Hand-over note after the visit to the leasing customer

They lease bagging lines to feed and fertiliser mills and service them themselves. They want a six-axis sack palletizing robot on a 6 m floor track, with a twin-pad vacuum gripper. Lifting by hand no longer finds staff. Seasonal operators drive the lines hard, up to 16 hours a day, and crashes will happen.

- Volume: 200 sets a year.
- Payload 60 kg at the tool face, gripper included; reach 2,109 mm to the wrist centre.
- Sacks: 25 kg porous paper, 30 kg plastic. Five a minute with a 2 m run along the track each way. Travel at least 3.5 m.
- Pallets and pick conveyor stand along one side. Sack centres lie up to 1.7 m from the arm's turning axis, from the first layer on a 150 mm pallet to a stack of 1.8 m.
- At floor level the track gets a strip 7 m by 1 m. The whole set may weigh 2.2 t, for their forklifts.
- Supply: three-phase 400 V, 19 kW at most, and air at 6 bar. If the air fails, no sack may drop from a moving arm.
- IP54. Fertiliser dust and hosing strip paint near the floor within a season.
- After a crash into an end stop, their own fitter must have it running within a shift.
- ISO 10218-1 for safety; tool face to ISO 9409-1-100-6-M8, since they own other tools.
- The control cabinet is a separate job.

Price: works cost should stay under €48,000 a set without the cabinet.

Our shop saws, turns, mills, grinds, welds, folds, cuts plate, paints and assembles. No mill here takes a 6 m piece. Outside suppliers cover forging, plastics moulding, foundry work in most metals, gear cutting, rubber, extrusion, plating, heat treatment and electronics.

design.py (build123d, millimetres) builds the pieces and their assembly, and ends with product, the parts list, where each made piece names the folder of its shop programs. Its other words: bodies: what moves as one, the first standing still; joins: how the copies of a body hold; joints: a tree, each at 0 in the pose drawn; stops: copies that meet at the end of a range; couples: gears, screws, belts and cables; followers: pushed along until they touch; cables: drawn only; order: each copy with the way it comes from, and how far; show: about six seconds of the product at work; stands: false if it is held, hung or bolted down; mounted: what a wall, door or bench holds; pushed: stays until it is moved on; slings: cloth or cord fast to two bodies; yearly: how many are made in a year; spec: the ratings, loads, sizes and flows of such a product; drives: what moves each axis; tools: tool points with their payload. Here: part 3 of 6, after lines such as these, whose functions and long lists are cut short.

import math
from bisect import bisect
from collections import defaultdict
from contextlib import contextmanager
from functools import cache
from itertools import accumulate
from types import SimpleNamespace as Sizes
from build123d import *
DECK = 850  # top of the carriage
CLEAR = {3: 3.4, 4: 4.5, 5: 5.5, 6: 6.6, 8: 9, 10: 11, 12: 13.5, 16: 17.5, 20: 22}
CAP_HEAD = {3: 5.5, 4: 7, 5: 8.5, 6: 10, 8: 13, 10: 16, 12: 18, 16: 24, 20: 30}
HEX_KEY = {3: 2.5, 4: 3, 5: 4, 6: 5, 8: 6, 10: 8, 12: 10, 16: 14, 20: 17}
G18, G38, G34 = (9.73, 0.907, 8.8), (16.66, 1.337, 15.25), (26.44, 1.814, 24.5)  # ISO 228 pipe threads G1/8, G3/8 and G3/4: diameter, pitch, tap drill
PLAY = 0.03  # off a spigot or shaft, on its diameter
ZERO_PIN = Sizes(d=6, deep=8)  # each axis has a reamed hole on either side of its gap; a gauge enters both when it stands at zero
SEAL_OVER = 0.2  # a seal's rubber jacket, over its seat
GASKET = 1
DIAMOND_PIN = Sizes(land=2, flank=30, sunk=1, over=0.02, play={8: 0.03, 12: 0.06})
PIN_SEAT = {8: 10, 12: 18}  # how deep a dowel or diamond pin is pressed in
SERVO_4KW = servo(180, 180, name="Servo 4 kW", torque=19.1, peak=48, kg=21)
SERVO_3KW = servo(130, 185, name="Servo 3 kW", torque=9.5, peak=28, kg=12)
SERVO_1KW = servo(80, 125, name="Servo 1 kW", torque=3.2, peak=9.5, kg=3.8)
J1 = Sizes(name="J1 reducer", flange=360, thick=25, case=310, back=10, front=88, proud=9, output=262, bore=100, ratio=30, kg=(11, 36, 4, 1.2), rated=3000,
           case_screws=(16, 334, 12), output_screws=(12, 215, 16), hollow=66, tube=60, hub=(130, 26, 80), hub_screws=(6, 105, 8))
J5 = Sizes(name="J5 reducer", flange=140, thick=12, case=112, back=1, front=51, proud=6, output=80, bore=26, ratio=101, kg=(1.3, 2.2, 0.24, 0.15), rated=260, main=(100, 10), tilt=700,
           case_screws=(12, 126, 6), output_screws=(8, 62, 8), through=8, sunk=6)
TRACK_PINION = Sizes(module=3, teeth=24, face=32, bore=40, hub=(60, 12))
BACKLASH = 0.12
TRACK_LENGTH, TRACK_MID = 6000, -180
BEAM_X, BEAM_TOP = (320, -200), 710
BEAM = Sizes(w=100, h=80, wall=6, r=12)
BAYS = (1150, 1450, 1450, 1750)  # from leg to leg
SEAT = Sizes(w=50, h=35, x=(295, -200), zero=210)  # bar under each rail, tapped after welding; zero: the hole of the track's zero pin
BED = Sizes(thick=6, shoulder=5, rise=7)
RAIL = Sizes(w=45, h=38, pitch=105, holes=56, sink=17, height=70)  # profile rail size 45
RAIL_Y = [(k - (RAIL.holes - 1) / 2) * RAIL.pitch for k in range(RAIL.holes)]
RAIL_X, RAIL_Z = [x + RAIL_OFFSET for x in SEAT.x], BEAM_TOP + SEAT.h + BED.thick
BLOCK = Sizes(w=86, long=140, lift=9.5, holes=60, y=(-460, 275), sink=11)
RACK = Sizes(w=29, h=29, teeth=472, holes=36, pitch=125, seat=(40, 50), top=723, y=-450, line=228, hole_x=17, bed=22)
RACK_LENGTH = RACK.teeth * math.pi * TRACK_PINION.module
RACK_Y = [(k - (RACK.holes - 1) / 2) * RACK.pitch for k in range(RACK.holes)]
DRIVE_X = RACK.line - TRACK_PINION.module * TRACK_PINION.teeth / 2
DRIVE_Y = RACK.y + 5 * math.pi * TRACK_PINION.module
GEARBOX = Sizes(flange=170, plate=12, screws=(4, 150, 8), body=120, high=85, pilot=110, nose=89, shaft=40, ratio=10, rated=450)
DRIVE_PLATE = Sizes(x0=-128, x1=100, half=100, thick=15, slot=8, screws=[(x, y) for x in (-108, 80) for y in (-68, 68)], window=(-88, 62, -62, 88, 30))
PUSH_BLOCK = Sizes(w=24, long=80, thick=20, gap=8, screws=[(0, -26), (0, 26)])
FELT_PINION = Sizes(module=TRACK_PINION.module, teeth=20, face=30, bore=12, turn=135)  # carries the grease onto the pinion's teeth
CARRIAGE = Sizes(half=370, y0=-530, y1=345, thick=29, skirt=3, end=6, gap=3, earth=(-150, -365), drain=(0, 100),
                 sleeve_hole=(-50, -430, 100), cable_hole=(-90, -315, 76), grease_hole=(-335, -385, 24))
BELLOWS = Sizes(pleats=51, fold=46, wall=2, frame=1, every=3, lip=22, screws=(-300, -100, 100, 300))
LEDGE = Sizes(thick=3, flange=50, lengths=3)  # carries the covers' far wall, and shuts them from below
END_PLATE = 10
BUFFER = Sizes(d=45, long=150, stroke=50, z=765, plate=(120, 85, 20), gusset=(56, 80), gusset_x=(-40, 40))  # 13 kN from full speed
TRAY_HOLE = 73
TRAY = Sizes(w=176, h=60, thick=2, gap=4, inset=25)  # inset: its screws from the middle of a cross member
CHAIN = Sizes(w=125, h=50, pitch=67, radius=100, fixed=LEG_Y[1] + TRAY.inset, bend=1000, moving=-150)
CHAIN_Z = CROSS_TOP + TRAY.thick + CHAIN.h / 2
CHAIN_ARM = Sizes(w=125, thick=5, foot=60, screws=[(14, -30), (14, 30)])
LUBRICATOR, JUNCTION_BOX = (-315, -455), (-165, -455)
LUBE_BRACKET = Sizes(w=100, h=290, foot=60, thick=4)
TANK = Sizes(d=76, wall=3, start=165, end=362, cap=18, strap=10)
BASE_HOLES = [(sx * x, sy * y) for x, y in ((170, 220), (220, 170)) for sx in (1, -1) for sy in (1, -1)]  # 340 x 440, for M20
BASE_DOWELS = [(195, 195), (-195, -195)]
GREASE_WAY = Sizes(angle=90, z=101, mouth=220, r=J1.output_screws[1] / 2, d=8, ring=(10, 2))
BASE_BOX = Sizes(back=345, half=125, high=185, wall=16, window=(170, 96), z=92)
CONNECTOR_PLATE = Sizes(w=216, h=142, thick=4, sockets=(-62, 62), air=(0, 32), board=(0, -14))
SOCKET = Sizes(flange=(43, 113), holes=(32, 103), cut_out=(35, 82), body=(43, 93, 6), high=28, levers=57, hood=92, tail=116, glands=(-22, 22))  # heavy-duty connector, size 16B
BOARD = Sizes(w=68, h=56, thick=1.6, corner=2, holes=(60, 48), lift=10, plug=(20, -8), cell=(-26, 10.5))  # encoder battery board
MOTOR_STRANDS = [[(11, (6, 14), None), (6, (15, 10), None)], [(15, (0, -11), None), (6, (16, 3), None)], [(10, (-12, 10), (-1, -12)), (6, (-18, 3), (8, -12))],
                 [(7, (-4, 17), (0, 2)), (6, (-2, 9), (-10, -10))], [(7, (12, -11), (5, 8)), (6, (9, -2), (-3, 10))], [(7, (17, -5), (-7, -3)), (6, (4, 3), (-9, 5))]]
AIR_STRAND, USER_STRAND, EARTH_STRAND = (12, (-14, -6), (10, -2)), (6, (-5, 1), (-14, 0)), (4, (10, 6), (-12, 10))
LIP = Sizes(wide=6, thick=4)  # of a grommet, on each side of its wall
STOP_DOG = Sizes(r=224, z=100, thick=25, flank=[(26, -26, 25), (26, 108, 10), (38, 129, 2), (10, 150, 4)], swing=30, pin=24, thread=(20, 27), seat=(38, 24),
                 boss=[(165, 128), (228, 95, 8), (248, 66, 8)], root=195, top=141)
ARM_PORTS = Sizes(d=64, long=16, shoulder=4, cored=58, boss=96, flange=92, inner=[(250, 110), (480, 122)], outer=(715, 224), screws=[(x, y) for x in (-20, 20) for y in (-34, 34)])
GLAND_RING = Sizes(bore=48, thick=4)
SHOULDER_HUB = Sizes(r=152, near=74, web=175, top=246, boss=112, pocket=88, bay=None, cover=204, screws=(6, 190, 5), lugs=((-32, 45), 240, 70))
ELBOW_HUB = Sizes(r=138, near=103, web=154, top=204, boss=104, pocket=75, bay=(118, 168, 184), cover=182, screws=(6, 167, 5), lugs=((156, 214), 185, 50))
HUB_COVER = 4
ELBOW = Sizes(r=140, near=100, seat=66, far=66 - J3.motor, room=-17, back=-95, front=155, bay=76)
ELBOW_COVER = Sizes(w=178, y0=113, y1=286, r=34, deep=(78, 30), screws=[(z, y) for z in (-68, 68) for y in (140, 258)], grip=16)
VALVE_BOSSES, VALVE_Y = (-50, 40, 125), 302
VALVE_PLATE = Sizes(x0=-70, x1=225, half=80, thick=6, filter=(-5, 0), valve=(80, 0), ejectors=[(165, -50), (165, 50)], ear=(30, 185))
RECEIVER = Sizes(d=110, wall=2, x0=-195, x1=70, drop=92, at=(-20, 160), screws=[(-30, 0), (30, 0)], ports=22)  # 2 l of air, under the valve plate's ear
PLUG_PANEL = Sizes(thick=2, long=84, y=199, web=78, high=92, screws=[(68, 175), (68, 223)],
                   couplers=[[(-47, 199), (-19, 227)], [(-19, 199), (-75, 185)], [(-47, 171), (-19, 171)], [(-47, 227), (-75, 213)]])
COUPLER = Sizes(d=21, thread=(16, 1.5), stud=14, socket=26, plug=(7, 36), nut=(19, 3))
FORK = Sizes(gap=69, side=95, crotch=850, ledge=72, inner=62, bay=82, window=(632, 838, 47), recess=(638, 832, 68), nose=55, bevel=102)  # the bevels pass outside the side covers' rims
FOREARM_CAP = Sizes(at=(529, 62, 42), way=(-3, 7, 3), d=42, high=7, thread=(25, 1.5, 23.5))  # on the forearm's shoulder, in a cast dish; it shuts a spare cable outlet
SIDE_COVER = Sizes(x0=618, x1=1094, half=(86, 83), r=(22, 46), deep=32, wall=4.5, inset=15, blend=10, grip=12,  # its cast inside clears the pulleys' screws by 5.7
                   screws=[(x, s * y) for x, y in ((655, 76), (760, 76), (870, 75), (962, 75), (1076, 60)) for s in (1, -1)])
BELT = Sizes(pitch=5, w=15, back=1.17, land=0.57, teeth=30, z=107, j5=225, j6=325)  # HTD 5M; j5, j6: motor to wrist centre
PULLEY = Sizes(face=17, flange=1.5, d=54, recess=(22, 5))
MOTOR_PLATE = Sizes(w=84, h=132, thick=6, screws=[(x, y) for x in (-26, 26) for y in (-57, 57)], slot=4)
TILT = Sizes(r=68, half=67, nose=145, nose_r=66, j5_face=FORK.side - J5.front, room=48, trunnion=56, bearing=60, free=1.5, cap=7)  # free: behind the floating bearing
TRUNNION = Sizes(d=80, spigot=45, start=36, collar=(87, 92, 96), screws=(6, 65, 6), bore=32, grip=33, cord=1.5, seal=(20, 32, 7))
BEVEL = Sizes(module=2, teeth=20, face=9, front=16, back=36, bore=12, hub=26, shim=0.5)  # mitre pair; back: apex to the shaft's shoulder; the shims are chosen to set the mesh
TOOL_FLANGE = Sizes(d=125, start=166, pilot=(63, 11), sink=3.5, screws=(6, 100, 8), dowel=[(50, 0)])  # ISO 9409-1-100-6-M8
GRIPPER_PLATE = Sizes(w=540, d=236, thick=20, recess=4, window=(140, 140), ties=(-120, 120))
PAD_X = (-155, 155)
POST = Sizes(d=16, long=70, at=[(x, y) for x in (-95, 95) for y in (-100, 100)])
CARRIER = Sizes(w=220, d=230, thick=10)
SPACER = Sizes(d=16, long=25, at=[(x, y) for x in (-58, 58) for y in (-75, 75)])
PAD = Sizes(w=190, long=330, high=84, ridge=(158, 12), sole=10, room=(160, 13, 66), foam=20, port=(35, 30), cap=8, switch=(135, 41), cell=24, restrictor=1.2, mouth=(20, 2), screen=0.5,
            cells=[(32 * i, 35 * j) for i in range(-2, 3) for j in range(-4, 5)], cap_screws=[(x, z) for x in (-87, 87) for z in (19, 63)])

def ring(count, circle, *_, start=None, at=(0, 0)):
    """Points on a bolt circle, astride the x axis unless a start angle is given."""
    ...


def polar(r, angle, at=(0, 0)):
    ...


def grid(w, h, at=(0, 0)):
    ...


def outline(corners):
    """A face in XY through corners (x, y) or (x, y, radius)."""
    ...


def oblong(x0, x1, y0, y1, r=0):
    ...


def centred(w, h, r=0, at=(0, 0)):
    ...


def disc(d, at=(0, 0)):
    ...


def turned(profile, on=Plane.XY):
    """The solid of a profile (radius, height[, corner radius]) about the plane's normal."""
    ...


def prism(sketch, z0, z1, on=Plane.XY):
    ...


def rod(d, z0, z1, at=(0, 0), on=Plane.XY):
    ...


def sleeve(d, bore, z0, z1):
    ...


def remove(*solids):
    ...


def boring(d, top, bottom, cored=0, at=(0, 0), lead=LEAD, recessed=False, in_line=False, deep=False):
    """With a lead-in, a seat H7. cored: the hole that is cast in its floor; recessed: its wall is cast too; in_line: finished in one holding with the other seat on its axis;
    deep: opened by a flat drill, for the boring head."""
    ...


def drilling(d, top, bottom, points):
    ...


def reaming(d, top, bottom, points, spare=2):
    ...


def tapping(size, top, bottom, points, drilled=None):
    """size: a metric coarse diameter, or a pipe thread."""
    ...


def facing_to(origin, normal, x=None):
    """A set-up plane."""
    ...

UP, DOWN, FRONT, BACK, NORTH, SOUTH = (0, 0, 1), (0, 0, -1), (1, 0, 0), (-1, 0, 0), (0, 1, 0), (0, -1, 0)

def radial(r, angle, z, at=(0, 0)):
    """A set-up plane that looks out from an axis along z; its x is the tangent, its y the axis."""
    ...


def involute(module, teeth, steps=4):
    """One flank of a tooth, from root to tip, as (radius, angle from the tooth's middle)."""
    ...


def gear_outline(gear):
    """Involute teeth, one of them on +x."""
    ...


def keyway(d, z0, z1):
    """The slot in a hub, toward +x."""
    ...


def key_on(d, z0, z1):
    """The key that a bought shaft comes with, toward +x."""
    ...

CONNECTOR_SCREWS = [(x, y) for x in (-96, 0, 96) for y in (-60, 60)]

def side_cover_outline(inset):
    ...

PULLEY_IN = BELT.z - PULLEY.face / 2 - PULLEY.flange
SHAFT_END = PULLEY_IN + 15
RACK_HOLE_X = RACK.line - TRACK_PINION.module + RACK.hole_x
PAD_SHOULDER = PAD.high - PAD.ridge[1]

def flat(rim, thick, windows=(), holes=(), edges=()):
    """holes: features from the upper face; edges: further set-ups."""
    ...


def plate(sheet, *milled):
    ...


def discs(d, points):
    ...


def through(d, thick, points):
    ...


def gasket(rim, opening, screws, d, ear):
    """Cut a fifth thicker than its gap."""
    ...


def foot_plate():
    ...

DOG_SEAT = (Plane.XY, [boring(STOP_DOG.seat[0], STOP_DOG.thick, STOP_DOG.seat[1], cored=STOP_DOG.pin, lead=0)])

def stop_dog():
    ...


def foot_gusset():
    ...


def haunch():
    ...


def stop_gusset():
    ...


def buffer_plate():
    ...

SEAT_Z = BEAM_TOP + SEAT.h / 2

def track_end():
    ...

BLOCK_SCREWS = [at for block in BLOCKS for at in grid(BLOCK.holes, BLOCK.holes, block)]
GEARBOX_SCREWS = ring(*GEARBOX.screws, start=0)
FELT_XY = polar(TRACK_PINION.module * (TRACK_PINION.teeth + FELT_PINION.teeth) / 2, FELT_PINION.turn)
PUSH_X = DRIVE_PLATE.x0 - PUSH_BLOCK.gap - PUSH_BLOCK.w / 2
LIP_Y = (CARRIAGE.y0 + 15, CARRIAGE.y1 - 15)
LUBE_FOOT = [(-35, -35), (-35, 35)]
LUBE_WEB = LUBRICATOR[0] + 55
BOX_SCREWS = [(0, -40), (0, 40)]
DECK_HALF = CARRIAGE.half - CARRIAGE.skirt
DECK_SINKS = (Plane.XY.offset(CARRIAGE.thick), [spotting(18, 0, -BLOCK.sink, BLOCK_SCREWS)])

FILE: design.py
def carriage_deck():
    """Ground on both faces, for the base and the blocks. The base's screws have 28 of thread, which bears 180 kN; they are greased and drawn to 110 kN."""
    c = CARRIAGE
    small = [(LUBE_WEB + x, LUBRICATOR[1] + y) for x, y in LUBE_FOOT] + [(JUNCTION_BOX[0] + y, JUNCTION_BOX[1] + x) for x, y in BOX_SCREWS] + [c.earth]
    ports = [disc(d, (x, y)) for x, y, d in (c.sleeve_hole, c.cable_hole)]
    drive = [(DRIVE_X + x, DRIVE_Y + y) for x, y in DRIVE_PLATE.screws + [(PUSH_X, y) for _, y in PUSH_BLOCK.screws]]
    return flat(oblong(-DECK_HALF, DECK_HALF, c.y0 + c.end, c.y1 - c.end), c.thick, [Pos(DRIVE_X, DRIVE_Y) * oblong(*DRIVE_PLATE.window), *ports], [
        drilling(c.grease_hole[2], 0, -c.thick - 1, [c.grease_hole[:2]]),
        through(20, c.thick, BASE_HOLES), reaming(12, 0, -c.thick - 2, BASE_DOWELS), drilling(CLEAR[10], 0, -c.thick - 1, BLOCK_SCREWS), through(12, c.thick, [c.drain]),
        tapping(10, 0, -20.5, drive, drilled=-23), tapping(6, 0, -13, small), tapping(5, 0, -11, [(x, y) for x in BELLOWS.screws for y in LIP_Y])])


def drive_plate():
    d = DRIVE_PLATE
    slots = [centred(CLEAR[10] + d.slot, CLEAR[10], CLEAR[10] / 2, at) for at in d.screws]
    return flat(oblong(d.x0, d.x1, -d.half, d.half, 12), d.thick, [disc(GEARBOX.pilot + 0.6), *slots], [through(8, d.thick, GEARBOX_SCREWS), through(10, d.thick, [FELT_XY])])


def push_block():
    b = PUSH_BLOCK
    return flat(centred(b.w, b.long, 3), b.thick, holes=[drilling(CLEAR[10], 0, -b.thick - 1, b.screws)], edges=[(facing_to((-b.w / 2, 0, b.thick / 2), BACK), [through(10, b.w, [(0, 0)])])])


SKIRT_LOW = BEAM_TOP + CARRIAGE.gap


def carriage_skirt():
    return flat(oblong(CARRIAGE.y0, CARRIAGE.y1, SKIRT_LOW, DECK), CARRIAGE.skirt, holes=[reaming(ZERO_PIN.d, 0, -CARRIAGE.skirt - 2, [(TRACK_MID + SEAT.zero, SEAT_Z)])])


def carriage_end():
    top, half, x = RAIL_Z + RAIL.height + 2, BLOCK.w / 2 + 4, RAIL_X[1]
    notch = [(x - half, SKIRT_LOW), (x - half, top, 4), (x + half, top, 4), (x + half, SKIRT_LOW), (RACK.line - 10, SKIRT_LOW), (RACK.line - 10, top, 4)]
    return flat(outline([(-DECK_HALF, SKIRT_LOW), *notch, (DECK_HALF, top), (DECK_HALF, DECK), (-DECK_HALF, DECK)]), CARRIAGE.end)


SOCKET_SCREWS = grid(*SOCKET.holes)
BOARD_HOLES = grid(*BOARD.holes)


def connector_plate():
    c = CONNECTOR_PLATE
    return flat(centred(c.w, c.h, 10), c.thick, [*discs(CLEAR[5], CONNECTOR_SCREWS), *(centred(*SOCKET.cut_out, 3, (x, 0)) for x in c.sockets), disc(16.5, c.air)], [
        through(4, c.thick, [(x + dx, y) for x in c.sockets for dx, y in SOCKET_SCREWS]), through(3, c.thick, grid(*BOARD.holes, c.board))])


def connector_gasket():
    c = CONNECTOR_PLATE
    return flat(centred(c.w, c.h, 10), 1.2 * GASKET, [centred(*BASE_BOX.window, 12), *discs(CLEAR[5], CONNECTOR_SCREWS)])


def hub_cover(hub):
    return flat(disc(hub.cover), HUB_COVER, discs(CLEAR[5], ring(*hub.screws)))


def shoulder_cover():
    return hub_cover(SHOULDER_HUB)


def elbow_hub_cover():
    return hub_cover(ELBOW_HUB)


def gland_ring():
    return flat(disc(ARM_PORTS.flange), GLAND_RING.thick, [disc(GLAND_RING.bore), *discs(CLEAR[5], ARM_PORTS.screws)])


def elbow_gasket():
    c = ELBOW_COVER
    return gasket(oblong(-c.w / 2, c.w / 2, c.y0, c.y1, c.r), oblong(9 - c.w / 2, c.w / 2 - 9, c.y0 + 9, c.y1 - 9, c.r - 9), c.screws, 6, 30)


def side_gasket():
    return gasket(side_cover_outline(0), side_cover_outline(7), SIDE_COVER.screws, 5, 16)


def motor_plate():
    m = MOTOR_PLATE
    slots = [centred(CLEAR[6] + m.slot, CLEAR[6], CLEAR[6] / 2, at) for at in m.screws]  # the belt is tightened along these
    return flat(centred(m.w, m.h, 10), m.thick, [disc(SERVO_1KW.pilot + 0.6), *slots], [through(5, m.thick, ring(4, SERVO_1KW.circle))])


FILTER_SCREWS, VALVE_SCREWS, EJECTOR_SCREWS = [(0, -44), (0, 44)], [(0, -62), (0, 62)], [(-45, 0), (45, 0)]


def valve_plate():
    v = VALVE_PLATE
    places = [(v.filter, FILTER_SCREWS), (v.valve, VALVE_SCREWS), *((at, EJECTOR_SCREWS) for at in v.ejectors)]
    rim = outline([(x, y, 15) for x, y in ((v.x0, -v.half), (v.x1, -v.half), (v.x1, v.half), (v.ear[0], v.half), v.ear, (v.x0, v.ear[1]))])
    return flat(rim, v.thick, discs(CLEAR[8], [(x, 0) for x in VALVE_BOSSES] + [(RECEIVER.at[0] + x, RECEIVER.at[1] + y) for x, y in RECEIVER.screws]),
                [through(6, v.thick, [(x + dx, y + dy) for (x, y), screws in places for dx, dy in screws])])


SENSOR_HUB, HUB_SCREWS = (140, 92), [(-40, 0), (40, 0)]


def gripper_plate():
    g = GRIPPER_PLATE
    return flat(centred(g.w, g.d, 10), g.thick, [centred(*g.window, 20, (x, 0)) for x in PAD_X], [
        boring(TOOL_FLANGE.d, 0, -g.recess), drilling(CLEAR[8], -g.recess, -g.thick - 1, ring(*TOOL_FLANGE.screws)),
        drilling(CLEAR[8], 0, -g.thick - 1, [(x + dx, y) for x in PAD_X for dx, y in POST.at]), reaming(8, -g.recess, -g.thick - 2, TOOL_FLANGE.dowel),
        tapping(6, 0, -13, [(SENSOR_HUB[0] + x, SENSOR_HUB[1] + y) for x, y in HUB_SCREWS])])


def pad_carrier():
    return flat(centred(CARRIER.w, CARRIER.d, 10), CARRIER.thick, [centred(140, 116, 15), *discs(CLEAR[8], POST.at)], [drilling(CLEAR[6], 0, -CARRIER.thick - 1, SPACER.at)])


def pad_cap():
    return flat(oblong(-PAD.w / 2, PAD.w / 2, PAD.sole, PAD_SHOULDER, 3), PAD.cap, holes=[drilling(CLEAR[5], 0, -PAD.cap - 1, PAD.cap_screws)])


def pad_gasket():
    return flat(oblong(-PAD.w / 2, PAD.w / 2, PAD.sole, PAD_SHOULDER, 3), 1.2 * GASKET, [oblong(2 - PAD.room[0] / 2, PAD.room[0] / 2 - 2, PAD.room[1] + 3, PAD.room[2] - 3, 3), *discs(CLEAR[5], PAD.cap_screws)])

def pad_screen():
    """Filter cloth between foam and sole: it keeps the powder out of restrictors and ejectors"""
    return flat(centred(PAD.w - 8, PAD.long - 4, 8), PAD.screen)


def pad_foam():
    return flat(centred(PAD.w - 8, PAD.long - 4, 8), PAD.foam, discs(PAD.cell, PAD.cells))


def make_foot_plate():
    return plate(foot_plate())


def make_foot_gusset():
    return plate(foot_gusset())


def make_haunch():
    return plate(haunch())


def make_stop_gusset():
    return plate(stop_gusset())


def make_buffer_plate():
    return plate(buffer_plate())


def make_track_end():
    return plate(track_end())


def make_carriage_deck():
    return plate(carriage_deck(), DECK_SINKS)


def make_carriage_skirt():
    return plate(carriage_skirt())


def make_carriage_end():
    return plate(carriage_end())


def make_drive_plate():
    return plate(drive_plate())


def make_push_block():
    return plate(push_block())


def make_stop_dog():
    return plate(stop_dog(), DOG_SEAT)


def make_connector_plate():
    return plate(connector_plate())


def make_connector_gasket():
    return plate(connector_gasket())


def make_shoulder_cover():
    return plate(shoulder_cover())


def make_elbow_hub_cover():
    return plate(elbow_hub_cover())


def make_gland_ring():
    return plate(gland_ring())


def make_elbow_gasket():
    return plate(elbow_gasket())


def make_side_gasket():
    return plate(side_gasket())


def make_motor_plate():
    return plate(motor_plate())


def make_valve_plate():
    return plate(valve_plate())


def make_gripper_plate():
    return plate(gripper_plate())


def make_pad_carrier():
    return plate(pad_carrier())


def make_pad_cap():
    return plate(pad_cap())


def make_pad_gasket():
    return plate(pad_gasket())


def make_pad_screen():
    return plate(pad_screen())


def make_pad_foam():
    return plate(pad_foam())


# ================================================================ folded pieces: the web lies on z = 0, from x0 to x1, and its flanges rise
def folded(thick, long, x0, x1, flanges, holes=(), flange_holes=()):
    """flanges: heights at x0 and x1, 0 for none. holes: (d, x, y) in the web; flange_holes: (side, d, height, y)."""
    return Sizes(thick=thick, radius=thick if thick < 3 else 1.5 * thick, long=long, x0=x0, x1=x1, flanges=flanges, holes=holes, flange_holes=flange_holes)


def channel(s):
    t, r, (left, right) = s.thick, s.radius, s.flanges
    start = [(s.x0 + t, t, r), (s.x0 + t, left), (s.x0, left), (s.x0, 0, r + t)] if left else [(s.x0, t), (s.x0, 0)]
    end = [(s.x1, 0, r + t), (s.x1, right), (s.x1 - t, right), (s.x1 - t, t, r)]
    with BuildPart() as p:
        extrude(Plane.XZ * outline(start + end), s.long / 2, both=True)
        remove(*(rod(d, -1, t + 1, (x, y)) for d, x, y in s.holes),
               *(rod(d, -t - 1, t + 1, on=facing_to(((s.x0, s.x1)[side], y, z), FRONT)) for side, d, z, y in s.flange_holes))
    return p.part


CHAIN_TOP = CHAIN_Z + 2 * CHAIN.radius + CHAIN.h / 2
LUBE_SCREWS, TIMER_SCREWS = [(35, 0), (135, 0)], [(235, -32), (235, 32)]
SHORT_TRAY, CHAIN_TRAY, _, LONG_TRAY = (folded(TRAY.thick, bay - TRAY.gap, -TRAY.w / 2, TRAY.w / 2, (TRAY.h, TRAY.h),
                                               [(CLEAR[6], *at) for at in grid(2 * TRAY_HOLE, bay - 2 * TRAY.inset)]) for bay in BAYS)
CHAIN_HANGER = folded(CHAIN_ARM.thick, CHAIN_ARM.w, CHAIN_TOP, DECK - CARRIAGE.thick, (0, CHAIN_ARM.foot), [(CLEAR[8], CHAIN_TOP + z, x) for z, x in CHAIN_ARM.screws])
LUBE_STAND = folded(LUBE_BRACKET.thick, LUBE_BRACKET.w, -LUBE_BRACKET.foot, 0, (0, LUBE_BRACKET.h), [(CLEAR[6], *at) for at in LUBE_FOOT], [(1, CLEAR[6], *at) for at in LUBE_SCREWS + TIMER_SCREWS])
COVER_LEDGE = folded(LEDGE.thick, TRACK_LENGTH / LEDGE.lengths - 2, -CARRIAGE.half, BEAM_X[1] - BEAM.w / 2, (0, LEDGE.flange))
PLUG_BRACKET = folded(PLUG_PANEL.thick, PLUG_PANEL.long, -PLUG_PANEL.web, PLUG_PANEL.thick / 2, (0, PLUG_PANEL.high), [(CLEAR[6], -z, y - PLUG_PANEL.y) for z, y in PLUG_PANEL.screws],
                      [(1, COUPLER.thread[0] + 0.5, x - ELBOW.back + PLUG_PANEL.thick, y - PLUG_PANEL.y) for x, y in sum(PLUG_PANEL.couplers, [])])


def make_chain_tray():
    return channel(CHAIN_TRAY)


def make_short_tray():
    return channel(SHORT_TRAY)


def make_long_tray():
    return channel(LONG_TRAY)


def make_cover_ledge():
    return channel(COVER_LEDGE)


def make_chain_hanger():
    return channel(CHAIN_HANGER)


def make_lubricator_bracket():
    return channel(LUBE_STAND)


def make_plug_bracket():
    return channel(PLUG_BRACKET)


def make_battery_board():
    with BuildPart() as p:
        with BuildSketch():
            RectangleRounded(BOARD.w, BOARD.h, BOARD.corner)
            with Locations(*BOARD_HOLES):
                Circle(1.6, mode=Mode.SUBTRACT)
            with Locations(BOARD.cell), Locations((2.75, 6), (49.2, -6)):  # pegs of the AA holder
                Circle(1.3, mode=Mode.SUBTRACT)
        extrude(amount=BOARD.thick)
    return p.part


# ================================================================ bought parts
ANCHOR_TOP, EARTH_WIRE = 80, (9, 0, 14)


def revolved(profile, *cuts):
    with BuildPart() as p:
        revolve(Plane.XZ * outline(profile), Axis.Z)
        if cuts:
            remove(*cuts)
    return p.part


def joined(solids, cuts=()):
    with BuildPart() as p:
        add(list(solids))
        if cuts:
            remove(*cuts)
    return p.part


def hexagon(flats, z0, z1):
    return prism(outline(ring(6, flats / math.cos(math.pi / 6), start=0)), z0, z1)


def shank(d, length):
    return [(0, -length), (d / 2 - 0.6, -length), (d / 2, 0.6 - length), (d / 2, 0)]


def make_cap_screw(d, length):
    r = CAP_HEAD[d] / 2
    return revolved(shank(d, length) + [(r, 0), (r, 0.9 * d), (r - 0.1 * d, d), (0, d)], hexagon(HEX_KEY[d], 0.45 * d, d + 1))


def make_button_screw(d, length):
    r, high, key = {5: (4.75, 2.75, 3), 6: (5.25, 3.3, 4), 8: (7, 4.4, 5)}[d]
    return revolved(shank(d, length) + [(r, 0), (r, 0.15 * high), (0.88 * r, 0.45 * high), (0.45 * r, high), (0, high)], hexagon(key, 0.4 * high, high + 1))


def make_hex_screw(d, length, flats, high):
    return studded(d, length, hexagon(flats, 0, high))


def make_ring(bore, d, thick):
    return revolved([(bore / 2, 0), (d / 2, 0), (d / 2, thick), (bore / 2, thick)])


def make_nut(d, flats, high):
    return joined([hexagon(flats, 0, high)], [rod(d, -1, high + 1)])


def make_anchor():
    """The 125 that are bonded into the concrete are left out"""
    return revolved([(0, 0), (8, 0), (8, ANCHOR_TOP - 1), (7, ANCHOR_TOP), (0, ANCHOR_TOP)])


def make_earth_lug():
    return joined([prism(oblong(-6, 7.2, -5, 5, 4), 0, 1), prism(oblong(6.2, 7.2, -1, 1), 0, 7), rod(5.6, 5, 15, EARTH_WIRE[:2])], [rod(6.4, -1, 2), rod(3.6, 7, 16, EARTH_WIRE[:2])])


def make_dowel(d, length):
    return revolved([(0, 0), (d / 2 - 0.5, 0), (d / 2, 1), (d / 2, length - 1), (d / 2 - 0.5, length), (0, length)])


def make_diamond_pin(d, length):
    """A round shank, and a head that is relieved toward +x and -x."""
    c = DIAMOND_PIN
    r, neck, slope = (d - c.play[d]) / 2, PIN_SEAT[d] - c.sunk, math.tan(math.radians(c.flank))
    waist = c.land / 2 + slope * math.sqrt(r ** 2 - (c.land / 2) ** 2)
    diamond = outline([(waist, 0), (0, waist / slope), (-waist, 0), (0, -waist / slope)])
    return revolved([(0, 0), (d / 2 - 0.5, 0), ((d + c.over) / 2, 1), ((d + c.over) / 2, neck), (r, neck), (r, length - 1), (r - 0.5, length), (0, length)],
                    prism(disc(2 * d).cut(diamond).face(), neck, length + 1))


def make_key(w, long):
    return joined([prism(centred(long, w + 0.01, w / 2), 0, w)])


def make_o_ring(bore, cord):
    with BuildPart() as p:
        Torus((bore + cord) / 2, cord / 2)
    return p.part


def make_bearing_ring(bore, d, wide, outer):
    """Balls and shields are drawn with the outer ring; the balls run in the inner ring's groove."""
    big, race = d / 2, bore / 2 + 0.16 * (d - bore)
    track = lambda r, half: [(r, wide / 2 + half), (r - 0.9, wide / 2 + half), (r - 0.9, wide / 2 - half), (r, wide / 2 - half)]
    if outer:
        return revolved([(race + 0.28, 0), (big - 0.3, 0), (big, 0.3), (big, wide - 0.3), (big - 0.3, wide), (race + 0.28, wide), *track(race + 0.28, wide / 5)])
    return revolved([(bore / 2, 0), (bore / 2, wide), (race, wide), *track(race, wide / 5 + 0.05), (race, 0)])


def make_sealing_cap():
    r = (TRUNNION.spigot + SEAL_OVER) / 2
    return revolved([(r - 2, 0), (r - 0.5, 0), (r, 1), (r, TILT.cap), (0, TILT.cap), (0, TILT.cap - 2), (r - 2, TILT.cap - 2)])


def make_shaft_seal(shaft, d, wide):
    r, big = shaft / 2, (d + SEAL_OVER) / 2
    return revolved([(r + 1, 0), (big, 0), (big, wide), (big - 1.5, wide), (big - 1.5, 1.5), (r + 3, 1.5), (r + 2.5, wide - 1), (r + 0.8, wide - 1), (r - 0.15, wide - 2.5)])


def make_grease_nipple():
    head = turned([(0, -5.5), (2.4, -5.5), (3, -4.9), (3, 3), (2.45, 4.4), (2.45, 5.8), (3.25, 6.8), (3.25, 7.9), (1.6, 10.5), (0, 10.5)])
    return joined([head, hexagon(7, 0, 3)], [rod(2.5, -6, 3)])


def make_flat_nipple():
    return studded(G38[0], 12, hexagon(22, 0, 6), turned([(0, 6), (7, 6), (7, 9), (11, 9), (11, 12, 1), (0, 12)]), cuts=[rod(8, -13, 6)])


def make_relief_vent():
    return joined([turned([(0, -5.5), (2.4, -5.5), (3, -4.9), (3, 6), (2, 7), (0, 7)]), hexagon(7, 0, 4)], [rod(2.5, -6, 3)])


def studded(thread, deep, *solids, cuts=()):
    """A part that stands on z = 0 and screws in by a stud."""
    return joined([turned(shank(thread, deep) + [(0, 0)]), *solids], cuts)


# Servo: mounting face on z = 0, shaft toward +z, plugs toward +y
def servo_sizes(m):
    body = m.frame / 2 - 2
    corner = m.circle / 2 - CAP_HEAD[m.screw] / 2 - 1.5
    bearing = round(0.11 * m.frame)
    brake = -m.length + bearing + 2
    return Sizes(body=body, corner=corner, room=min(body, corner) - 4, journal=m.shaft / 2 + 3, bearing=bearing, brake=brake,
                 disc=brake + 0.16 * m.frame, stack=(brake + 0.23 * m.frame + 8, -bearing - 0.12 * m.frame), gap=0.26 * m.frame, groove=(round(m.pilot + 3 * m.cord) + m.cord) / 2)


def plugs(m):
    """The keyed plugs for power and brake, and for the encoder: the middle of each, and its half sizes."""
    f, y = m.frame, 0.58 * m.frame - 2
    return [((-0.08 * f, y, 0.18 * f + 2 - m.length), (0.12 * f, 0.08 * f, 0.18 * f - 2)), ((0.14 * f, y, -m.length - m.cap / 2), (0.06 * f, 0.08 * f, m.cap / 2 - 5))]


def plug_body(plug, foot):
    (x, y, z), (w, h, long) = plug
    return prism(oblong(x - w, x + w, foot, y + h, 2), z - long, z + long)


def make_servo_frame(m):
    s, f = servo_sizes(m), m.frame
    with BuildPart() as p:
        with BuildSketch(Plane.XY.offset(-m.length)):
            Rectangle(2 * s.body, 2 * s.body)
            Rectangle(2 * s.corner, 2 * s.corner, rotation=45, mode=Mode.INTERSECT)
        extrude(amount=m.length - m.plate)
        extrude(centred(f, f, f / 14), m.plate, dir=DOWN)
        add(turned([(0, 0), (m.pilot / 2 - PLAY / 2, 0), (m.pilot / 2 - PLAY / 2, 2.5), (m.pilot / 2 - 0.5, 3), (0, 3)]))
        add(plug_body(plugs(m)[0], s.body - 1))
        seat = 1.9 * s.journal
        remove(turned([(0, 4), (s.journal + 0.3, 4), (s.journal + 0.3, -2), (seat, -2), (seat, -2 - s.bearing), (s.room, -2 - s.bearing), (s.room, s.brake), (seat, s.brake),
                       (seat, 2 - m.length), (s.journal + 0.3, 2 - m.length), (s.journal + 0.3, -m.length - 1), (0, -m.length - 1)]),
               sleeve(2 * s.groove + 1.25 * m.cord, 2 * s.groove - 1.25 * m.cord, -0.8 * m.cord, 1), *(rod(CLEAR[m.screw], -m.plate - 1, 1, at) for at in ring(4, m.circle)))
    return p.part


def make_servo_stator(m):
    s, head = servo_sizes(m), 0.07 * m.frame
    (z0, z1), r = s.stack, s.gap + 0.5
    return revolved([(r, z0), (r + 2, z0), (r + 2, z0 - head, 2), (s.room - 2, z0 - head, 2), (s.room - 2, z0), (s.room, z0), (s.room, z1), (s.room - 2, z1), (s.room - 2, z1 + head, 2), (r + 2, z1 + head, 2), (r + 2, z1), (r, z1)])


def make_servo_rotor(m):
    """Shaft with its key, magnet drum, brake disc and code disc."""
    s, r = servo_sizes(m), m.shaft / 2 - 0.01
    j, code, back = s.journal, -m.length - 0.3 * m.cap, 0.8 * s.room
    shaft = turned([(0, m.out), (r - 0.5, m.out), (r, m.out - 0.5), (r, m.collar), (j, m.collar), (j, -2.05 - s.bearing), (j + 3, -2.05 - s.bearing), (j + 3, s.stack[1]), (s.gap, s.stack[1]),
                    (s.gap, s.stack[0]), (j + 3, s.stack[0]), (j + 3, s.disc + 3), (back, s.disc + 3), (back, s.disc), (j + 3, s.disc), (j + 3, s.brake + 0.05), (j, s.brake + 0.05),
                    (j, code), (0.24 * m.frame, code), (0.24 * m.frame, code - 1.5), (0, code - 1.5)])
    return joined([shaft, key_on(m.shaft, m.out - 0.4 * m.out, m.out - 2)], [rod(m.end_screw, m.out - 2.5 * m.end_screw, m.out + 1)])


def make_servo_bearing(m):
    s = servo_sizes(m)
    return make_ring(2 * s.journal + 0.04, 3.8 * s.journal, s.bearing)


def make_servo_brake(m):
    """Coil body, armature and pressure plate round the rotor's friction disc."""
    s = servo_sizes(m)
    r, rim = s.journal + 6, 0.8 * s.room + 1
    return revolved([(r, s.brake), (s.room, s.brake), (s.room, s.disc + 6), (r, s.disc + 6), (r, s.disc + 3.1), (rim, s.disc + 3.1), (rim, s.disc - 0.1), (r, s.disc - 0.1)])


def make_servo_encoder(m):
    r, z, code = 0.34 * m.frame, -m.length, -m.length - 0.3 * m.cap - 2.5
    cap = turned([(r - 3, z), (r, z), (r - 1, z - m.cap, 5), (0, z - m.cap), (0, z - m.cap + 3), (r - 4, z - m.cap + 3), (r - 4, code - 1.6), (4, code - 1.6), (4, code), (r - 3, code)])
    return joined([cap, plug_body(plugs(m)[1], 0.25 * m.frame).cut(rod(2 * r - 6, z - m.cap, z))])


# Cycloidal reducer: pin-ring case, two angular-contact main bearings, lip seal, carrier and input
def reducer_sizes(u):
    r, end = u.output / 2, u.front - u.proud
    race, wide = getattr(u, "main", (u.output + 0.6 * (u.case - u.output), round(0.15 * (u.back + end))))
    return Sizes(r=r, end=end, race=race / 2, wide=wide, seal=5,
                 bearings=(3 - u.back, end - 5 - wide), cord=3 if u.case > 190 else 2, groove=u.thick + 7 if u is J5 else -6, wall=12 if hasattr(u, "tube") else 4)


def make_reducer_case(u):
    s, r = reducer_sizes(u), u.case / 2 - PLAY / 2
    back = [(r - 0.5, -u.back), (r, 0.5 - u.back), (r, 0), (u.flange / 2, 0)]
    return revolved([(s.r + 0.3, -u.back), *back, (u.flange / 2, u.thick), (r, u.thick), (r, s.end - 0.5), (r - 0.5, s.end), (s.race, s.end), (s.race, s.bearings[1]), (s.race - 1, s.bearings[1]),
                     (s.race - 1, s.bearings[0] + s.wide), (s.race, s.bearings[0] + s.wide), (s.race, s.bearings[0]), (s.r + 0.3, s.bearings[0])],
                    sleeve(u.case + 1, 2 * r - 1.6 * s.cord, s.groove - 0.62 * s.cord, s.groove + 0.62 * s.cord),
                    *(rod(CLEAR[u.case_screws[2]], -1, u.thick + 1, at) for at in ring(*u.case_screws)),
                    *(rod(CAP_HEAD[u.case_screws[2]] + 1, -1, u.sunk, at) for at in ring(*u.case_screws) if hasattr(u, "sunk")))


def make_reducer_bearing(u):
    s = reducer_sizes(u)
    return make_ring(u.output + 0.02, 2 * s.race, s.wide)


def make_reducer_seal(u):
    s = reducer_sizes(u)
    return revolved([(s.r + 0.8, 0), (s.race, 0), (s.race, s.seal - 0.5), (s.race - 0.8, s.seal - 0.5), (s.race - 0.8, 1), (s.r + 1.4, 1), (s.r + 1, 3.5), (s.r + 0.3, 3.5), (s.r - 0.2, 2.5)])


def reducer_holes(u):
    """Tapped holes in the output face: (thread, place, depth)."""
    rings = ([] if hasattr(u, "through") else [u.output_screws]) + ([u.tube_screws] if hasattr(u, "tube_screws") else [])
    return [(screws[2], at, 2 * screws[2] + 1) for screws in rings for at in ring(*screws)]


def make_reducer_carrier(u):
    s, r, bore = reducer_sizes(u), u.output / 2 - PLAY / 2, u.bore / 2
    z0, z1 = s.bearings[0] + s.wide + 0.03, s.bearings[1] - 0.03
    end = u.tube / 2 + 0.1 if hasattr(u, "tube") else 0
    thrust = [] if hasattr(u, "motor") else [(bore, 14.05), (bore + 3, 14.05), (bore + 3, 7.95), (bore, 7.95)]
    cuts = [rod(d, u.front - deep, u.front + 1, at) for d, at, deep in reducer_holes(u)]
    if hasattr(u, "tube"):  # groove of the cable tube's O-ring
        cuts.append(rod(u.tube + 1.55 * s.cord, u.front - s.wall / 2 - 0.62 * s.cord, u.front - s.wall / 2 + 0.62 * s.cord))
    if u is J1:  # grease way, from the output face to the lower main bearing, round the discs' room and out at the back
        g, level, room = GREASE_WAY, z1 - GREASE_WAY.d / 2 - 1, 1.6 * u.bore
        cuts += [rod(g.d, level - g.d, u.front + 1, polar(g.r, -g.angle)), rod(g.d - 1, 0, s.race, on=radial(0, -g.angle, level)),
                 sleeve(room + 2 * g.d, room - 2 * g.d, level - g.d, level + g.d / 2), rod(g.d, -u.back - 1, level, polar(room / 2, g.angle))]
    if hasattr(u, "through"):
        cuts += [rod(d, -u.back - 1, z, at) for at in ring(*u.output_screws) for d, z in ((CLEAR[8], u.front + 1), (14, u.through))]
    return revolved([(bore, -u.back), (r, -u.back), (r, z0), (s.race - 1.5, z0), (s.race - 1.5, z1), (r, z1), (r, u.front - 0.5), (r - 0.5, u.front), (end, u.front), (end, u.front - s.wall), (bore, u.front - s.wall), *thrust], *cuts)


def make_reducer_input(u):
    r, end = u.bore / 2 - 0.03, u.front - reducer_sizes(u).wall - 1
    inside = [(r, 8), (r + 2.5, 8), (r + 2.5, 14), (r, 14), (r, end)]
    if hasattr(u, "motor"):  # input gear, keyed on the motor's shaft
        m = SERVO_4KW
        start, floor = m.collar - u.motor, m.out + 1 - u.motor
        top = max(20, floor + 22)
        return revolved([(m.shaft / 2, start), (r, start), (r, top), (8, top), (8, floor + 12), (CLEAR[8] / 2, floor + 12), (CLEAR[8] / 2, floor), (m.shaft / 2, floor)], keyway(m.shaft, start - 1, floor))
    if hasattr(u, "hollow"):  # hollow shaft with a flange for the wheel
        (d, z, spigot), bore, screw = u.hub, u.hollow / 2, u.hub_screws[2]
        return revolved([(bore, -z - 8), (spigot / 2 - PLAY / 2, -z - 8), (spigot / 2 - PLAY / 2, -z), (d / 2, -z), (d / 2, -u.back - 1), (r, -u.back - 1), *inside, (bore, end)],
                        *(rod(screw, -z - 1, -u.back, at) for at in ring(*u.hub_screws)))
    if hasattr(u, "through"):  # stub for a pulley
        collar, tip = FORK.side - PULLEY_IN, FORK.side - SHAFT_END
        return joined([turned([(0, tip), (9.49, tip), (9.49, collar), (r, collar), *inside, (0, end)]), key_on(19, tip + 1, collar - 1)], [rod(6, tip - 1, tip + 15)])
    tip, back, collar = BEVEL.front + 0.5 - TILT.nose, BEVEL.back - TILT.nose, TILT.bearing + 14 - TILT.nose  # long shaft for a bevel gear
    return joined([turned([(0, tip), (5.99, tip), (5.99, back), (9.9, back), (9.9, collar - 16), (10.005, collar - 15), (10.005, collar), (r, collar), *inside, (0, end)]), key_on(12, tip + 2, back - 2)], [rod(4, tip - 1, tip + 11)])


# Belts and bevels of the wrist
PULLEY_R = BELT.teeth * BELT.pitch / (2 * math.pi)
BELT_TOOTH = [(-1.6, 0), (-1.2, 1.4), (-0.5, 1.94), (0.5, 1.94), (1.2, 1.4), (1.6, 0)]


def make_belt(centres):
    """HTD 5M belt round two equal pulleys, at x = 0 and x = centres."""
    def point(s, h):
        half = centres + math.pi * PULLEY_R
        lap, s = divmod(s, half)
        turn = max(s - centres, 0) / PULLEY_R
        x, y = min(s, centres) + (PULLEY_R + h) * math.sin(turn), (PULLEY_R + h) * math.cos(turn)
        return (centres - x, -y) if lap % 2 else (x, y)
    inside = [point((k + 0.5) * BELT.pitch + u, -BELT.land - deep) for k in range(2 * centres // BELT.pitch + BELT.teeth) for u, deep in BELT_TOOTH]
    r = PULLEY_R + BELT.back
    return joined([prism(Face(oblong(-r, centres + r, -r, r, r).outer_wire(), [outline(inside).outer_wire()]), -BELT.w / 2, BELT.w / 2)])


def make_pulley(hub):
    """z = 0 under the lower flange; the hub lies below it. The driven pulley has neither hub nor flanges, so that the belt slides on."""
    r, high = PULLEY_R - BELT.land - 0.04, PULLEY.face + 2 * PULLEY.flange
    groove = [(-1.85, 0), (-1.4, 1.5), (-0.6, 2.15), (0.6, 2.15), (1.4, 1.5), (1.85, 0)]
    teeth = [((r - deep) * math.cos(a), (r - deep) * math.sin(a)) for k in range(BELT.teeth) for u, deep in groove for a in [(k * BELT.pitch + u) / PULLEY_R]]
    flanges = [rod(PULLEY.d, 0, PULLEY.flange), rod(PULLEY.d, high - PULLEY.flange, high), rod(34, -hub, 1)] if hub else []
    return joined([prism(outline(teeth), 0, high), *flanges],
                  [rod(19, -hub - 1, high), keyway(19, -hub - 1, high + 1), rod(PULLEY.recess[0], SHAFT_END + 0.5 - PULLEY_IN, high + 1)])


def make_bevel_gear():
    """Mitre gear, apex at the origin, a tooth on +x. Its spiral teeth are drawn straight"""
    b, c = BEVEL, math.sqrt(0.5)
    pitch = b.module * b.teeth / 2
    flank = [(pitch + (r - pitch / c) * c, pitch - (r - pitch / c) * c, a / c) for r, a in involute(b.module, b.teeth / c, 3)]
    rays = [(r / z, 2 * math.pi * k / b.teeth + side * a) for k in range(b.teeth) for side in (-1, 1) for r, z, a in flank[::-side]]
    cone = Solid.make_loft([Wire.make_polygon([(z * t * math.cos(a), z * t * math.sin(a), z) for t, a in rays]) for z in (10, 26)], ruled=True)
    heel, toe = 2 * pitch, 2 * pitch - b.face / c
    blank = turned([(0, b.front), (10, b.front), (10, toe - 10), (toe - 11, 11), (heel - 11, 11), (heel - 25, 25), (0, 25)])
    hub = turned([(0, 20), (b.hub / 2, 20), (b.hub / 2, b.back - 1), (9.5, b.back - 1), (9.5, b.back - b.shim), (0, b.back - b.shim)])
    return joined([*(cone & blank).solids(), hub], [rod(b.bore, 0, b.back + 1), keyway(b.bore, 0, b.back + 1)])


def make_shim():
    """Notched, so that it passes over the key."""
    return joined([make_ring(BEVEL.bore + 0.1, 18, BEVEL.shim)], [keyway(BEVEL.bore, -1, 2)])


# Track
def make_rail():
    w, waist = RAIL.w / 2, RAIL.w / 2 - 5
    side = [(w, 0), (w, 12), (waist, 17), (waist, 23), (w, 28), (w, RAIL.h - 3), (w - 3, RAIL.h)]
    half = RAIL.holes * RAIL.pitch / 2
    holes = [turned([(0, -1), (7, -1), (7, RAIL.h - RAIL.sink), (10, RAIL.h - RAIL.sink), (10, RAIL.h + 1), (0, RAIL.h + 1)], Plane((0, y, 0))) for y in RAIL_Y]
    return joined([prism(outline(side + [(-x, z) for x, z in side[::-1]]), -half, half, Plane.XZ)], holes)


def bed(x0, x1, side, long, holes, d):
    """Resin from x0 to x1 under a rail or rack, with a shoulder on one side of it."""
    foot, edge = (x0, x1)[::side]
    back, top = edge + side * BED.shoulder, BED.thick + BED.rise
    profile = outline([(foot, 0), (back, 0), (back, top), (edge, top), (edge, BED.thick), (foot, BED.thick)])
    return joined([prism(profile, -long / 2, long / 2, Plane.XZ)], [rod(CLEAR[d], -1, BED.thick + 1, at) for at in holes])


def make_rail_bed():
    return bed(-RAIL.w / 2, RAIL.w / 2, -1, RAIL.holes * RAIL.pitch, [(0, y) for y in RAIL_Y], 12)


def make_rack_bed():
    back = RACK.w - TRACK_PINION.module
    return bed(back - RACK.bed, back, 1, RACK_LENGTH, [(RACK_HOLE_X - RACK.line, y) for y in RACK_Y], 8)


def make_runner_block():
    w, waist = RAIL.w / 2 + 0.04, RAIL.w / 2 - 4.96
    side = [(BLOCK.w / 2, RAIL.height), (BLOCK.w / 2, BLOCK.lift), (w + 1, BLOCK.lift), (w + 1, 13), (waist, 17.1), (waist, 22.96), (w, 27.96), (w, RAIL.h + 0.04)]
    steel = prism(outline(side + [(-x, z) for x, z in side[::-1]]), -BLOCK.long / 2, BLOCK.long / 2, Plane.XZ)
    caps = [prism(oblong(-50, 50, s * 51, s * 80), RAIL.height - 3, RAIL.height + 1) for s in (-1, 1)]
    return joined([steel], caps + [rod(10, RAIL.height - 17, RAIL.height + 1, at) for at in grid(BLOCK.holes, BLOCK.holes)])


def make_rack():
    """Pitch line on x = 0, teeth toward -x; its butted lengths of 2 m are drawn as one"""
    m, slope = TRACK_PINION.module, math.tan(math.radians(20))
    half = math.pi * m / 4 - BACKLASH / 2
    teeth = [(x, (k + 0.5) * math.pi * m - RACK_LENGTH / 2 + side * (half + x * slope)) for k in range(RACK.teeth) for x, side in ((1.25 * m, -1), (-m, -1), (-m, 1), (1.25 * m, 1))]
    bar = outline([(RACK.w - m, -RACK_LENGTH / 2), (1.25 * m, -RACK_LENGTH / 2), *teeth, (1.25 * m, RACK_LENGTH / 2), (RACK.w - m, RACK_LENGTH / 2)])
    hole = turned([(0, -1), (4.5, -1), (4.5, RACK.h - 9), (7, RACK.h - 9), (7, RACK.h + 1), (0, RACK.h + 1)])
    return joined([prism(bar, 0, RACK.h)], [Pos(RACK.hole_x - m, y) * hole for y in RACK_Y])


# Planetary gearbox: flange face on z = 0, output toward +z
COUPLING_END = -GEARBOX.high + SERVO_3KW.out + 1


def make_gearbox_case():
    g, m = GEARBOX, SERVO_3KW
    room = turned([(0, -g.high - 1), (m.pilot / 2, -g.high - 1), (m.pilot / 2, 4 - g.high), (20, 4 - g.high), (20, COUPLING_END), (50.05, COUPLING_END), (50.05, 0.05), (25.03, 0.05), (25.03, g.nose + 1), (0, g.nose + 1)])
    return joined([rod(g.flange, -g.plate, 0), rod(g.body, -g.high, 0), prism(centred(m.frame, m.frame, 14), -g.high, 18 - g.high), rod(g.pilot, 0, g.nose)],
                  [room, *(rod(CLEAR[8], -g.plate - 1, 1, at) for at in ring(*g.screws, start=0)), *(rod(8, -g.high - 1, 16 - g.high, at) for at in ring(4, m.circle))])


def make_gearbox_carrier():
    g, r = GEARBOX, GEARBOX.shaft / 2 - 0.01
    end = g.nose + 1 + TRACK_PINION.hub[1] + TRACK_PINION.face
    shaft = turned([(0, COUPLING_END + 0.05), (50, COUPLING_END + 0.05), (50, 0), (25, 0), (25, g.nose + 2), (r, g.nose + 2), (r, end - 0.5), (r - 0.5, end), (0, end)])
    return joined([shaft, key_on(g.shaft, g.nose + 6, end - 2)], [rod(12, end - 26, end + 1)])


def make_gearbox_coupling():
    m = SERVO_3KW
    return revolved([(m.shaft / 2, m.collar - GEARBOX.high), (19.95, m.collar - GEARBOX.high), (19.95, COUPLING_END), (m.shaft / 2, COUPLING_END)], keyway(m.shaft, -GEARBOX.high, 0))


FELT_DROP = GEARBOX.nose + 3 + TRACK_PINION.hub[1] - DRIVE_PLATE.thick  # from the plate's underside to the felt


def make_felt_axle():
    """Drawn solid, though the grease comes in at its side, and out under the felt"""
    end = FELT_DROP + FELT_PINION.face + 0.2
    return studded(10, 12, hexagon(17, 0, 10), rod(16, 0, FELT_DROP - 0.2), rod(FELT_PINION.bore - 0.1, 0, end), rod(18, end, end + 3))


def make_felt_pinion():
    return joined([prism(gear_outline(FELT_PINION), 0, FELT_PINION.face)], [rod(FELT_PINION.bore, -1, FELT_PINION.face + 1)])


def make_levelling_foot():
    return joined([turned([(0, 0), (40, 0), (40, 6), (16, 14), (10, 14), (10, 109), (9, 110), (0, 110)]), hexagon(24, 14, 26)])


def make_shoulder_screw():
    long = STOP_DOG.thick + 0.25
    return studded(*STOP_DOG.thread, rod(STOP_DOG.pin, 0, long), turned([(0, long), (18, long), (18, long + 10, 1), (0, long + 10)]), cuts=[hexagon(12, long + 2, long + 11)])


def make_stop_pad(stop):
    r = stop.bore / 2 + 0.2
    return revolved([(0, -stop.stem), (r - 0.7, -stop.stem), (r, 1.5 - stop.stem), (r, 0), (stop.d / 2, 0), (stop.d / 2, stop.pad, 1.5), (0, stop.pad)])


def make_buffer():
    body = BUFFER.long - BUFFER.stroke - 15
    return studded(20, 20, rod(BUFFER.d, 0, body), rod(14, body, BUFFER.long - 14), turned([(0, BUFFER.long - 14), (18, BUFFER.long - 14), (18, BUFFER.long, 3), (0, BUFFER.long)]))


def make_bellows(length):
    """From the carriage at y = 0 to the track's end at y = length. It folds between them, but is drawn at one length, with the carriage"""
    b, low = BELLOWS, BEAM_TOP + 0.5
    def arch(y, inset, wall):
        out, top = CARRIAGE.half - inset, DECK - inset
        side = [(out - wall, top - wall), (out - wall, low), (out, low), (out, top)]
        return Wire.make_polygon([(x, y, z) for x, z in side + [(-x, z) for x, z in side[::-1]]])
    creases = [2 + (length - 4) * k / (2 * b.pleats) for k in range(2 * b.pleats + 1)]
    inner, roof = CARRIAGE.half - b.fold - b.wall, DECK - b.fold - b.wall
    sliders = [(x + dx, z) for x in RAIL_X for dx, z in ((15, roof), (15, RAIL_Z + RAIL.h), (-15, RAIL_Z + RAIL.h), (-15, roof))]
    leg = [(CARRIAGE.half - 1, DECK - 1), (CARRIAGE.half - 1, BEAM_TOP), (inner, BEAM_TOP), (inner, roof)]
    support = outline(leg + sliders + [(-x, z) for x, z in leg[::-1]])
    with BuildPart() as p:
        add(Solid.make_loft([arch(y, b.fold * (k % 2), b.wall) for k, y in enumerate(creases)], ruled=True))
        add([prism(support, -y - b.frame / 2, -y + b.frame / 2, Plane.XZ) for y in creases[2 * b.every:-1:2 * b.every]])  # PVC frames slide on rails, beam and ledge
        add([Solid.extrude(Face(arch(y, 0, b.fold)), (0, 2, 0)) for y in (0, length - 2)])  # end frames
        add([prism(oblong(-CARRIAGE.half, CARRIAGE.half, y0, y1), DECK, DECK + 2) for y0, y1 in ((-b.lip, 2), (length - 2, length + END_PLATE))])
        remove(*(rod(CLEAR[5], DECK - 1, DECK + 3, (x, y)) for x in b.screws for y in (LIP_Y[1] - CARRIAGE.y1, length + END_PLATE / 2)))
    return p.part

def chain_part(path, cut, keep, bracket, holes):
    """Side links and cross bars along a path in YZ, with the cables between them and an end bracket."""
    c, mid = CHAIN, CHAIN_Z + CHAIN.radius
    def band(half, x0, x1):
        big, small = c.radius + half, c.radius - half
        face = outline([(c.fixed - 15, mid - big), (c.bend + big, mid - big, big), (c.bend + big, mid + big, big), (c.moving, mid + big),
                        (c.moving, mid + small), (c.bend + small, mid + small, small), (c.bend + small, mid - small, small), (c.fixed - 15, mid - small)])
        return prism(face, x0, x1, Plane.YZ)
    with BuildPart() as p:
        add([band(c.h / 2, x, x + 9) for x in (-c.w / 2, c.w / 2 - 9)] + [band(9, 8 - c.w / 2, c.w / 2 - 8), bracket])
        add([prism(link * centred(26, 5, at=(0, side * (c.h / 2 - 3.5))), 4 - c.w / 2, c.w / 2 - 4, Plane.YZ) for link in path for side in (-1, 1)])
        split(bisect_by=Plane.XY.offset(cut), keep=keep)
        remove(*holes)
    return max(p.solids(), key=lambda s: s.volume)


def make_chain_lower_run():
    c, low = CHAIN, CHAIN_Z - CHAIN.h / 2
    links = [Pos(y, CHAIN_Z) for y in range(c.bend - 20, c.fixed + 60, -c.pitch)]
    return chain_part(links, low + c.h, Keep.BOTTOM, prism(oblong(-TRAY_HOLE - 7, TRAY_HOLE + 7, c.fixed - 15, c.fixed + 15), low, low + 4), [rod(CLEAR[6], low - 1, low + 5, (x, c.fixed)) for x in (-TRAY_HOLE, TRAY_HOLE)])


def make_chain_upper_run():
    c, end = CHAIN, facing_to((0, CHAIN.moving, CHAIN_TOP), NORTH, UP)
    links = [Pos(c.bend, CHAIN_Z + c.radius) * Rot(0, 0, turn) * Pos(0, -c.radius) for turn in (80, 118, 156)] + [Pos(y, CHAIN_TOP - c.h / 2) for y in range(c.bend - 35, c.moving + 40, -c.pitch)]
    return chain_part(links, CHAIN_Z + c.h / 2 + 0.3, Keep.TOP, prism(oblong(-4, 28, -c.w / 2, c.w / 2), 0, 20, end), [rod(8, -1, 16, at, end) for at in CHAIN_ARM.screws])


UNIT_FOOT = 6


def footed(foot, screws, *solids, thick=UNIT_FOOT):
    """A unit on a foot with holes for M6."""
    return joined([prism(foot, 0, thick), *solids], [rod(CLEAR[6], -1, thick + 1, at) for at in screws])


LUBE_BACK = LUBE_WEB - LUBE_BRACKET.thick - LUBRICATOR[0]


def make_lubricator_pump():
    """Its back plate carries a strap round the tank."""
    top, low = LUBE_BRACKET.h, LUBE_BRACKET.h - TANK.strap
    holder = [prism(oblong(LUBE_BACK - 4, LUBE_BACK, -20, 20), 20, top), prism(oblong(TANK.d / 2 + 0.5, LUBE_BACK, -10, 10), low, top), sleeve(TANK.d + 4, TANK.d, low, top)]
    return joined([prism(oblong(-45, LUBE_BACK - 2, -38, 38, 10), 24, 150), rod(TANK.d, 150, TANK.start), *holder],
                  [rod(6, LUBE_BACK - 11, LUBE_BACK + 1, (z, 0), facing_to((0, 0, 0), FRONT)) for z, _ in LUBE_SCREWS])


def make_lubricator_tank():
    t, r = TANK, TANK.d / 2
    return revolved([(0, t.start), (r, t.start), (r, t.end), (r - t.wall, t.end), (r - t.wall, t.start + t.wall), (0, t.start + t.wall)])


def make_lubricator_cap():
    t, r = TANK, TANK.d / 2
    return revolved([(0, t.end - 6), (r - t.wall, t.end - 6), (r - t.wall, t.end), (r - 1, t.end), (r - 1, t.end + t.cap, 4), (0, t.end + t.cap)])


def make_lubricator_timer():
    return joined([prism(oblong(0, 60, -42, 42, 6), 180, 290)], [rod(6, -1, 11, (z, y), facing_to((0, 0, 0), FRONT)) for z, y in TIMER_SCREWS])


def make_junction_box():
    return footed(centred(100, 70, 5), [(y, x) for x, y in BOX_SCREWS], prism(centred(66, 90, 6), 0, 85), prism(centred(68, 92, 7), 70, 86))


def locking_pins(d, z):
    return [rod(d, -SOCKET.levers / 2, SOCKET.levers / 2, (z, y), facing_to((0, 0, 0), FRONT)) for y in (-30, 30)]


def make_socket():
    """Bulkhead housing with its two locking levers."""
    s = SOCKET
    levers = [prism(centred(5, 26, 1, at), 8, s.high + 16) for at in grid(s.levers - 5, 64)]
    return joined([prism(centred(*s.flange, 4), 0, 4), prism(centred(*s.body), 4, s.high), prism(centred(34, 78, 3), -18, 0), *levers, *locking_pins(8, 16)],
                  [prism(centred(*s.cut_out, 3), 10, s.high + 1), prism(centred(6, 4, at=(0, 42)), 10, s.high + 1), *locking_pins(6, s.high + 8), *(rod(CLEAR[4], -1, 5, at) for at in SOCKET_SCREWS)])


def make_plug():
    """Hood with two cable glands."""
    s = SOCKET
    glands = [Pos(0, y) * part for y in s.glands for part in (hexagon(36, s.hood, s.hood + 14), rod(32, s.hood, s.tail))]
    return joined([prism(centred(34, 78, 3), 10, s.high), prism(centred(*s.body), s.high, s.hood), *glands, *locking_pins(6, s.high + 8)])


def make_screw_plug():
    return revolved(shank(8, 10) + [(0, 0)], hexagon(4, -5, 1))


def make_blanking_cap():
    c = FOREARM_CAP
    return studded(c.thread[0], 7, turned([(0, 0), (c.d / 2, 0), (c.d / 2, c.high, 3), (0, c.high)]), cuts=[hexagon(10, 2, c.high + 1)])


def make_drain_plug():
    return studded(12, 12, hexagon(17, 0, 9), cuts=[rod(7, -13, 5)])


def make_air_inlet():
    return studded(16, 14, hexagon(21, 0, 8), rod(19, 8, 26), cuts=[rod(9, -15, 10), rod(12, 10, 27)])


def make_standoff():
    return studded(3, 4, hexagon(5.5, 0, BOARD.lift), cuts=[rod(3, 3, BOARD.lift + 1)])


def make_grommet(hole, bore, wall, over, cuts=()):
    """It stands on z = 0 in a hole, with a lip on each face of the wall; over: its oversize."""
    r, lip, t = (hole + over) / 2, hole / 2 + min(LIP.wide, hole / 8), LIP.thick
    return revolved([(bore / 2, -t), (r - 1, -t), (lip, -1), (lip, 0), (r, 0), (r, wall), (lip, wall), (lip, wall + t, 2), (bore / 2, wall + t)], *cuts)


def make_deck_bush(hole, bore):
    """Its oversize takes up the scatter of a plasma-cut hole."""
    return make_grommet(hole[2], bore, CARRIAGE.thick, 1.5)


def strand_holes(place, long):
    """A hole for each line of the harness; place: 0 as they lie in the J1 tube, 1 as in the lower arm."""
    return [rod(d, -1, long + 1, places[place]) for d, *places in [*sum(MOTOR_STRANDS, []), AIR_STRAND, USER_STRAND, EARTH_STRAND] if places[place]]
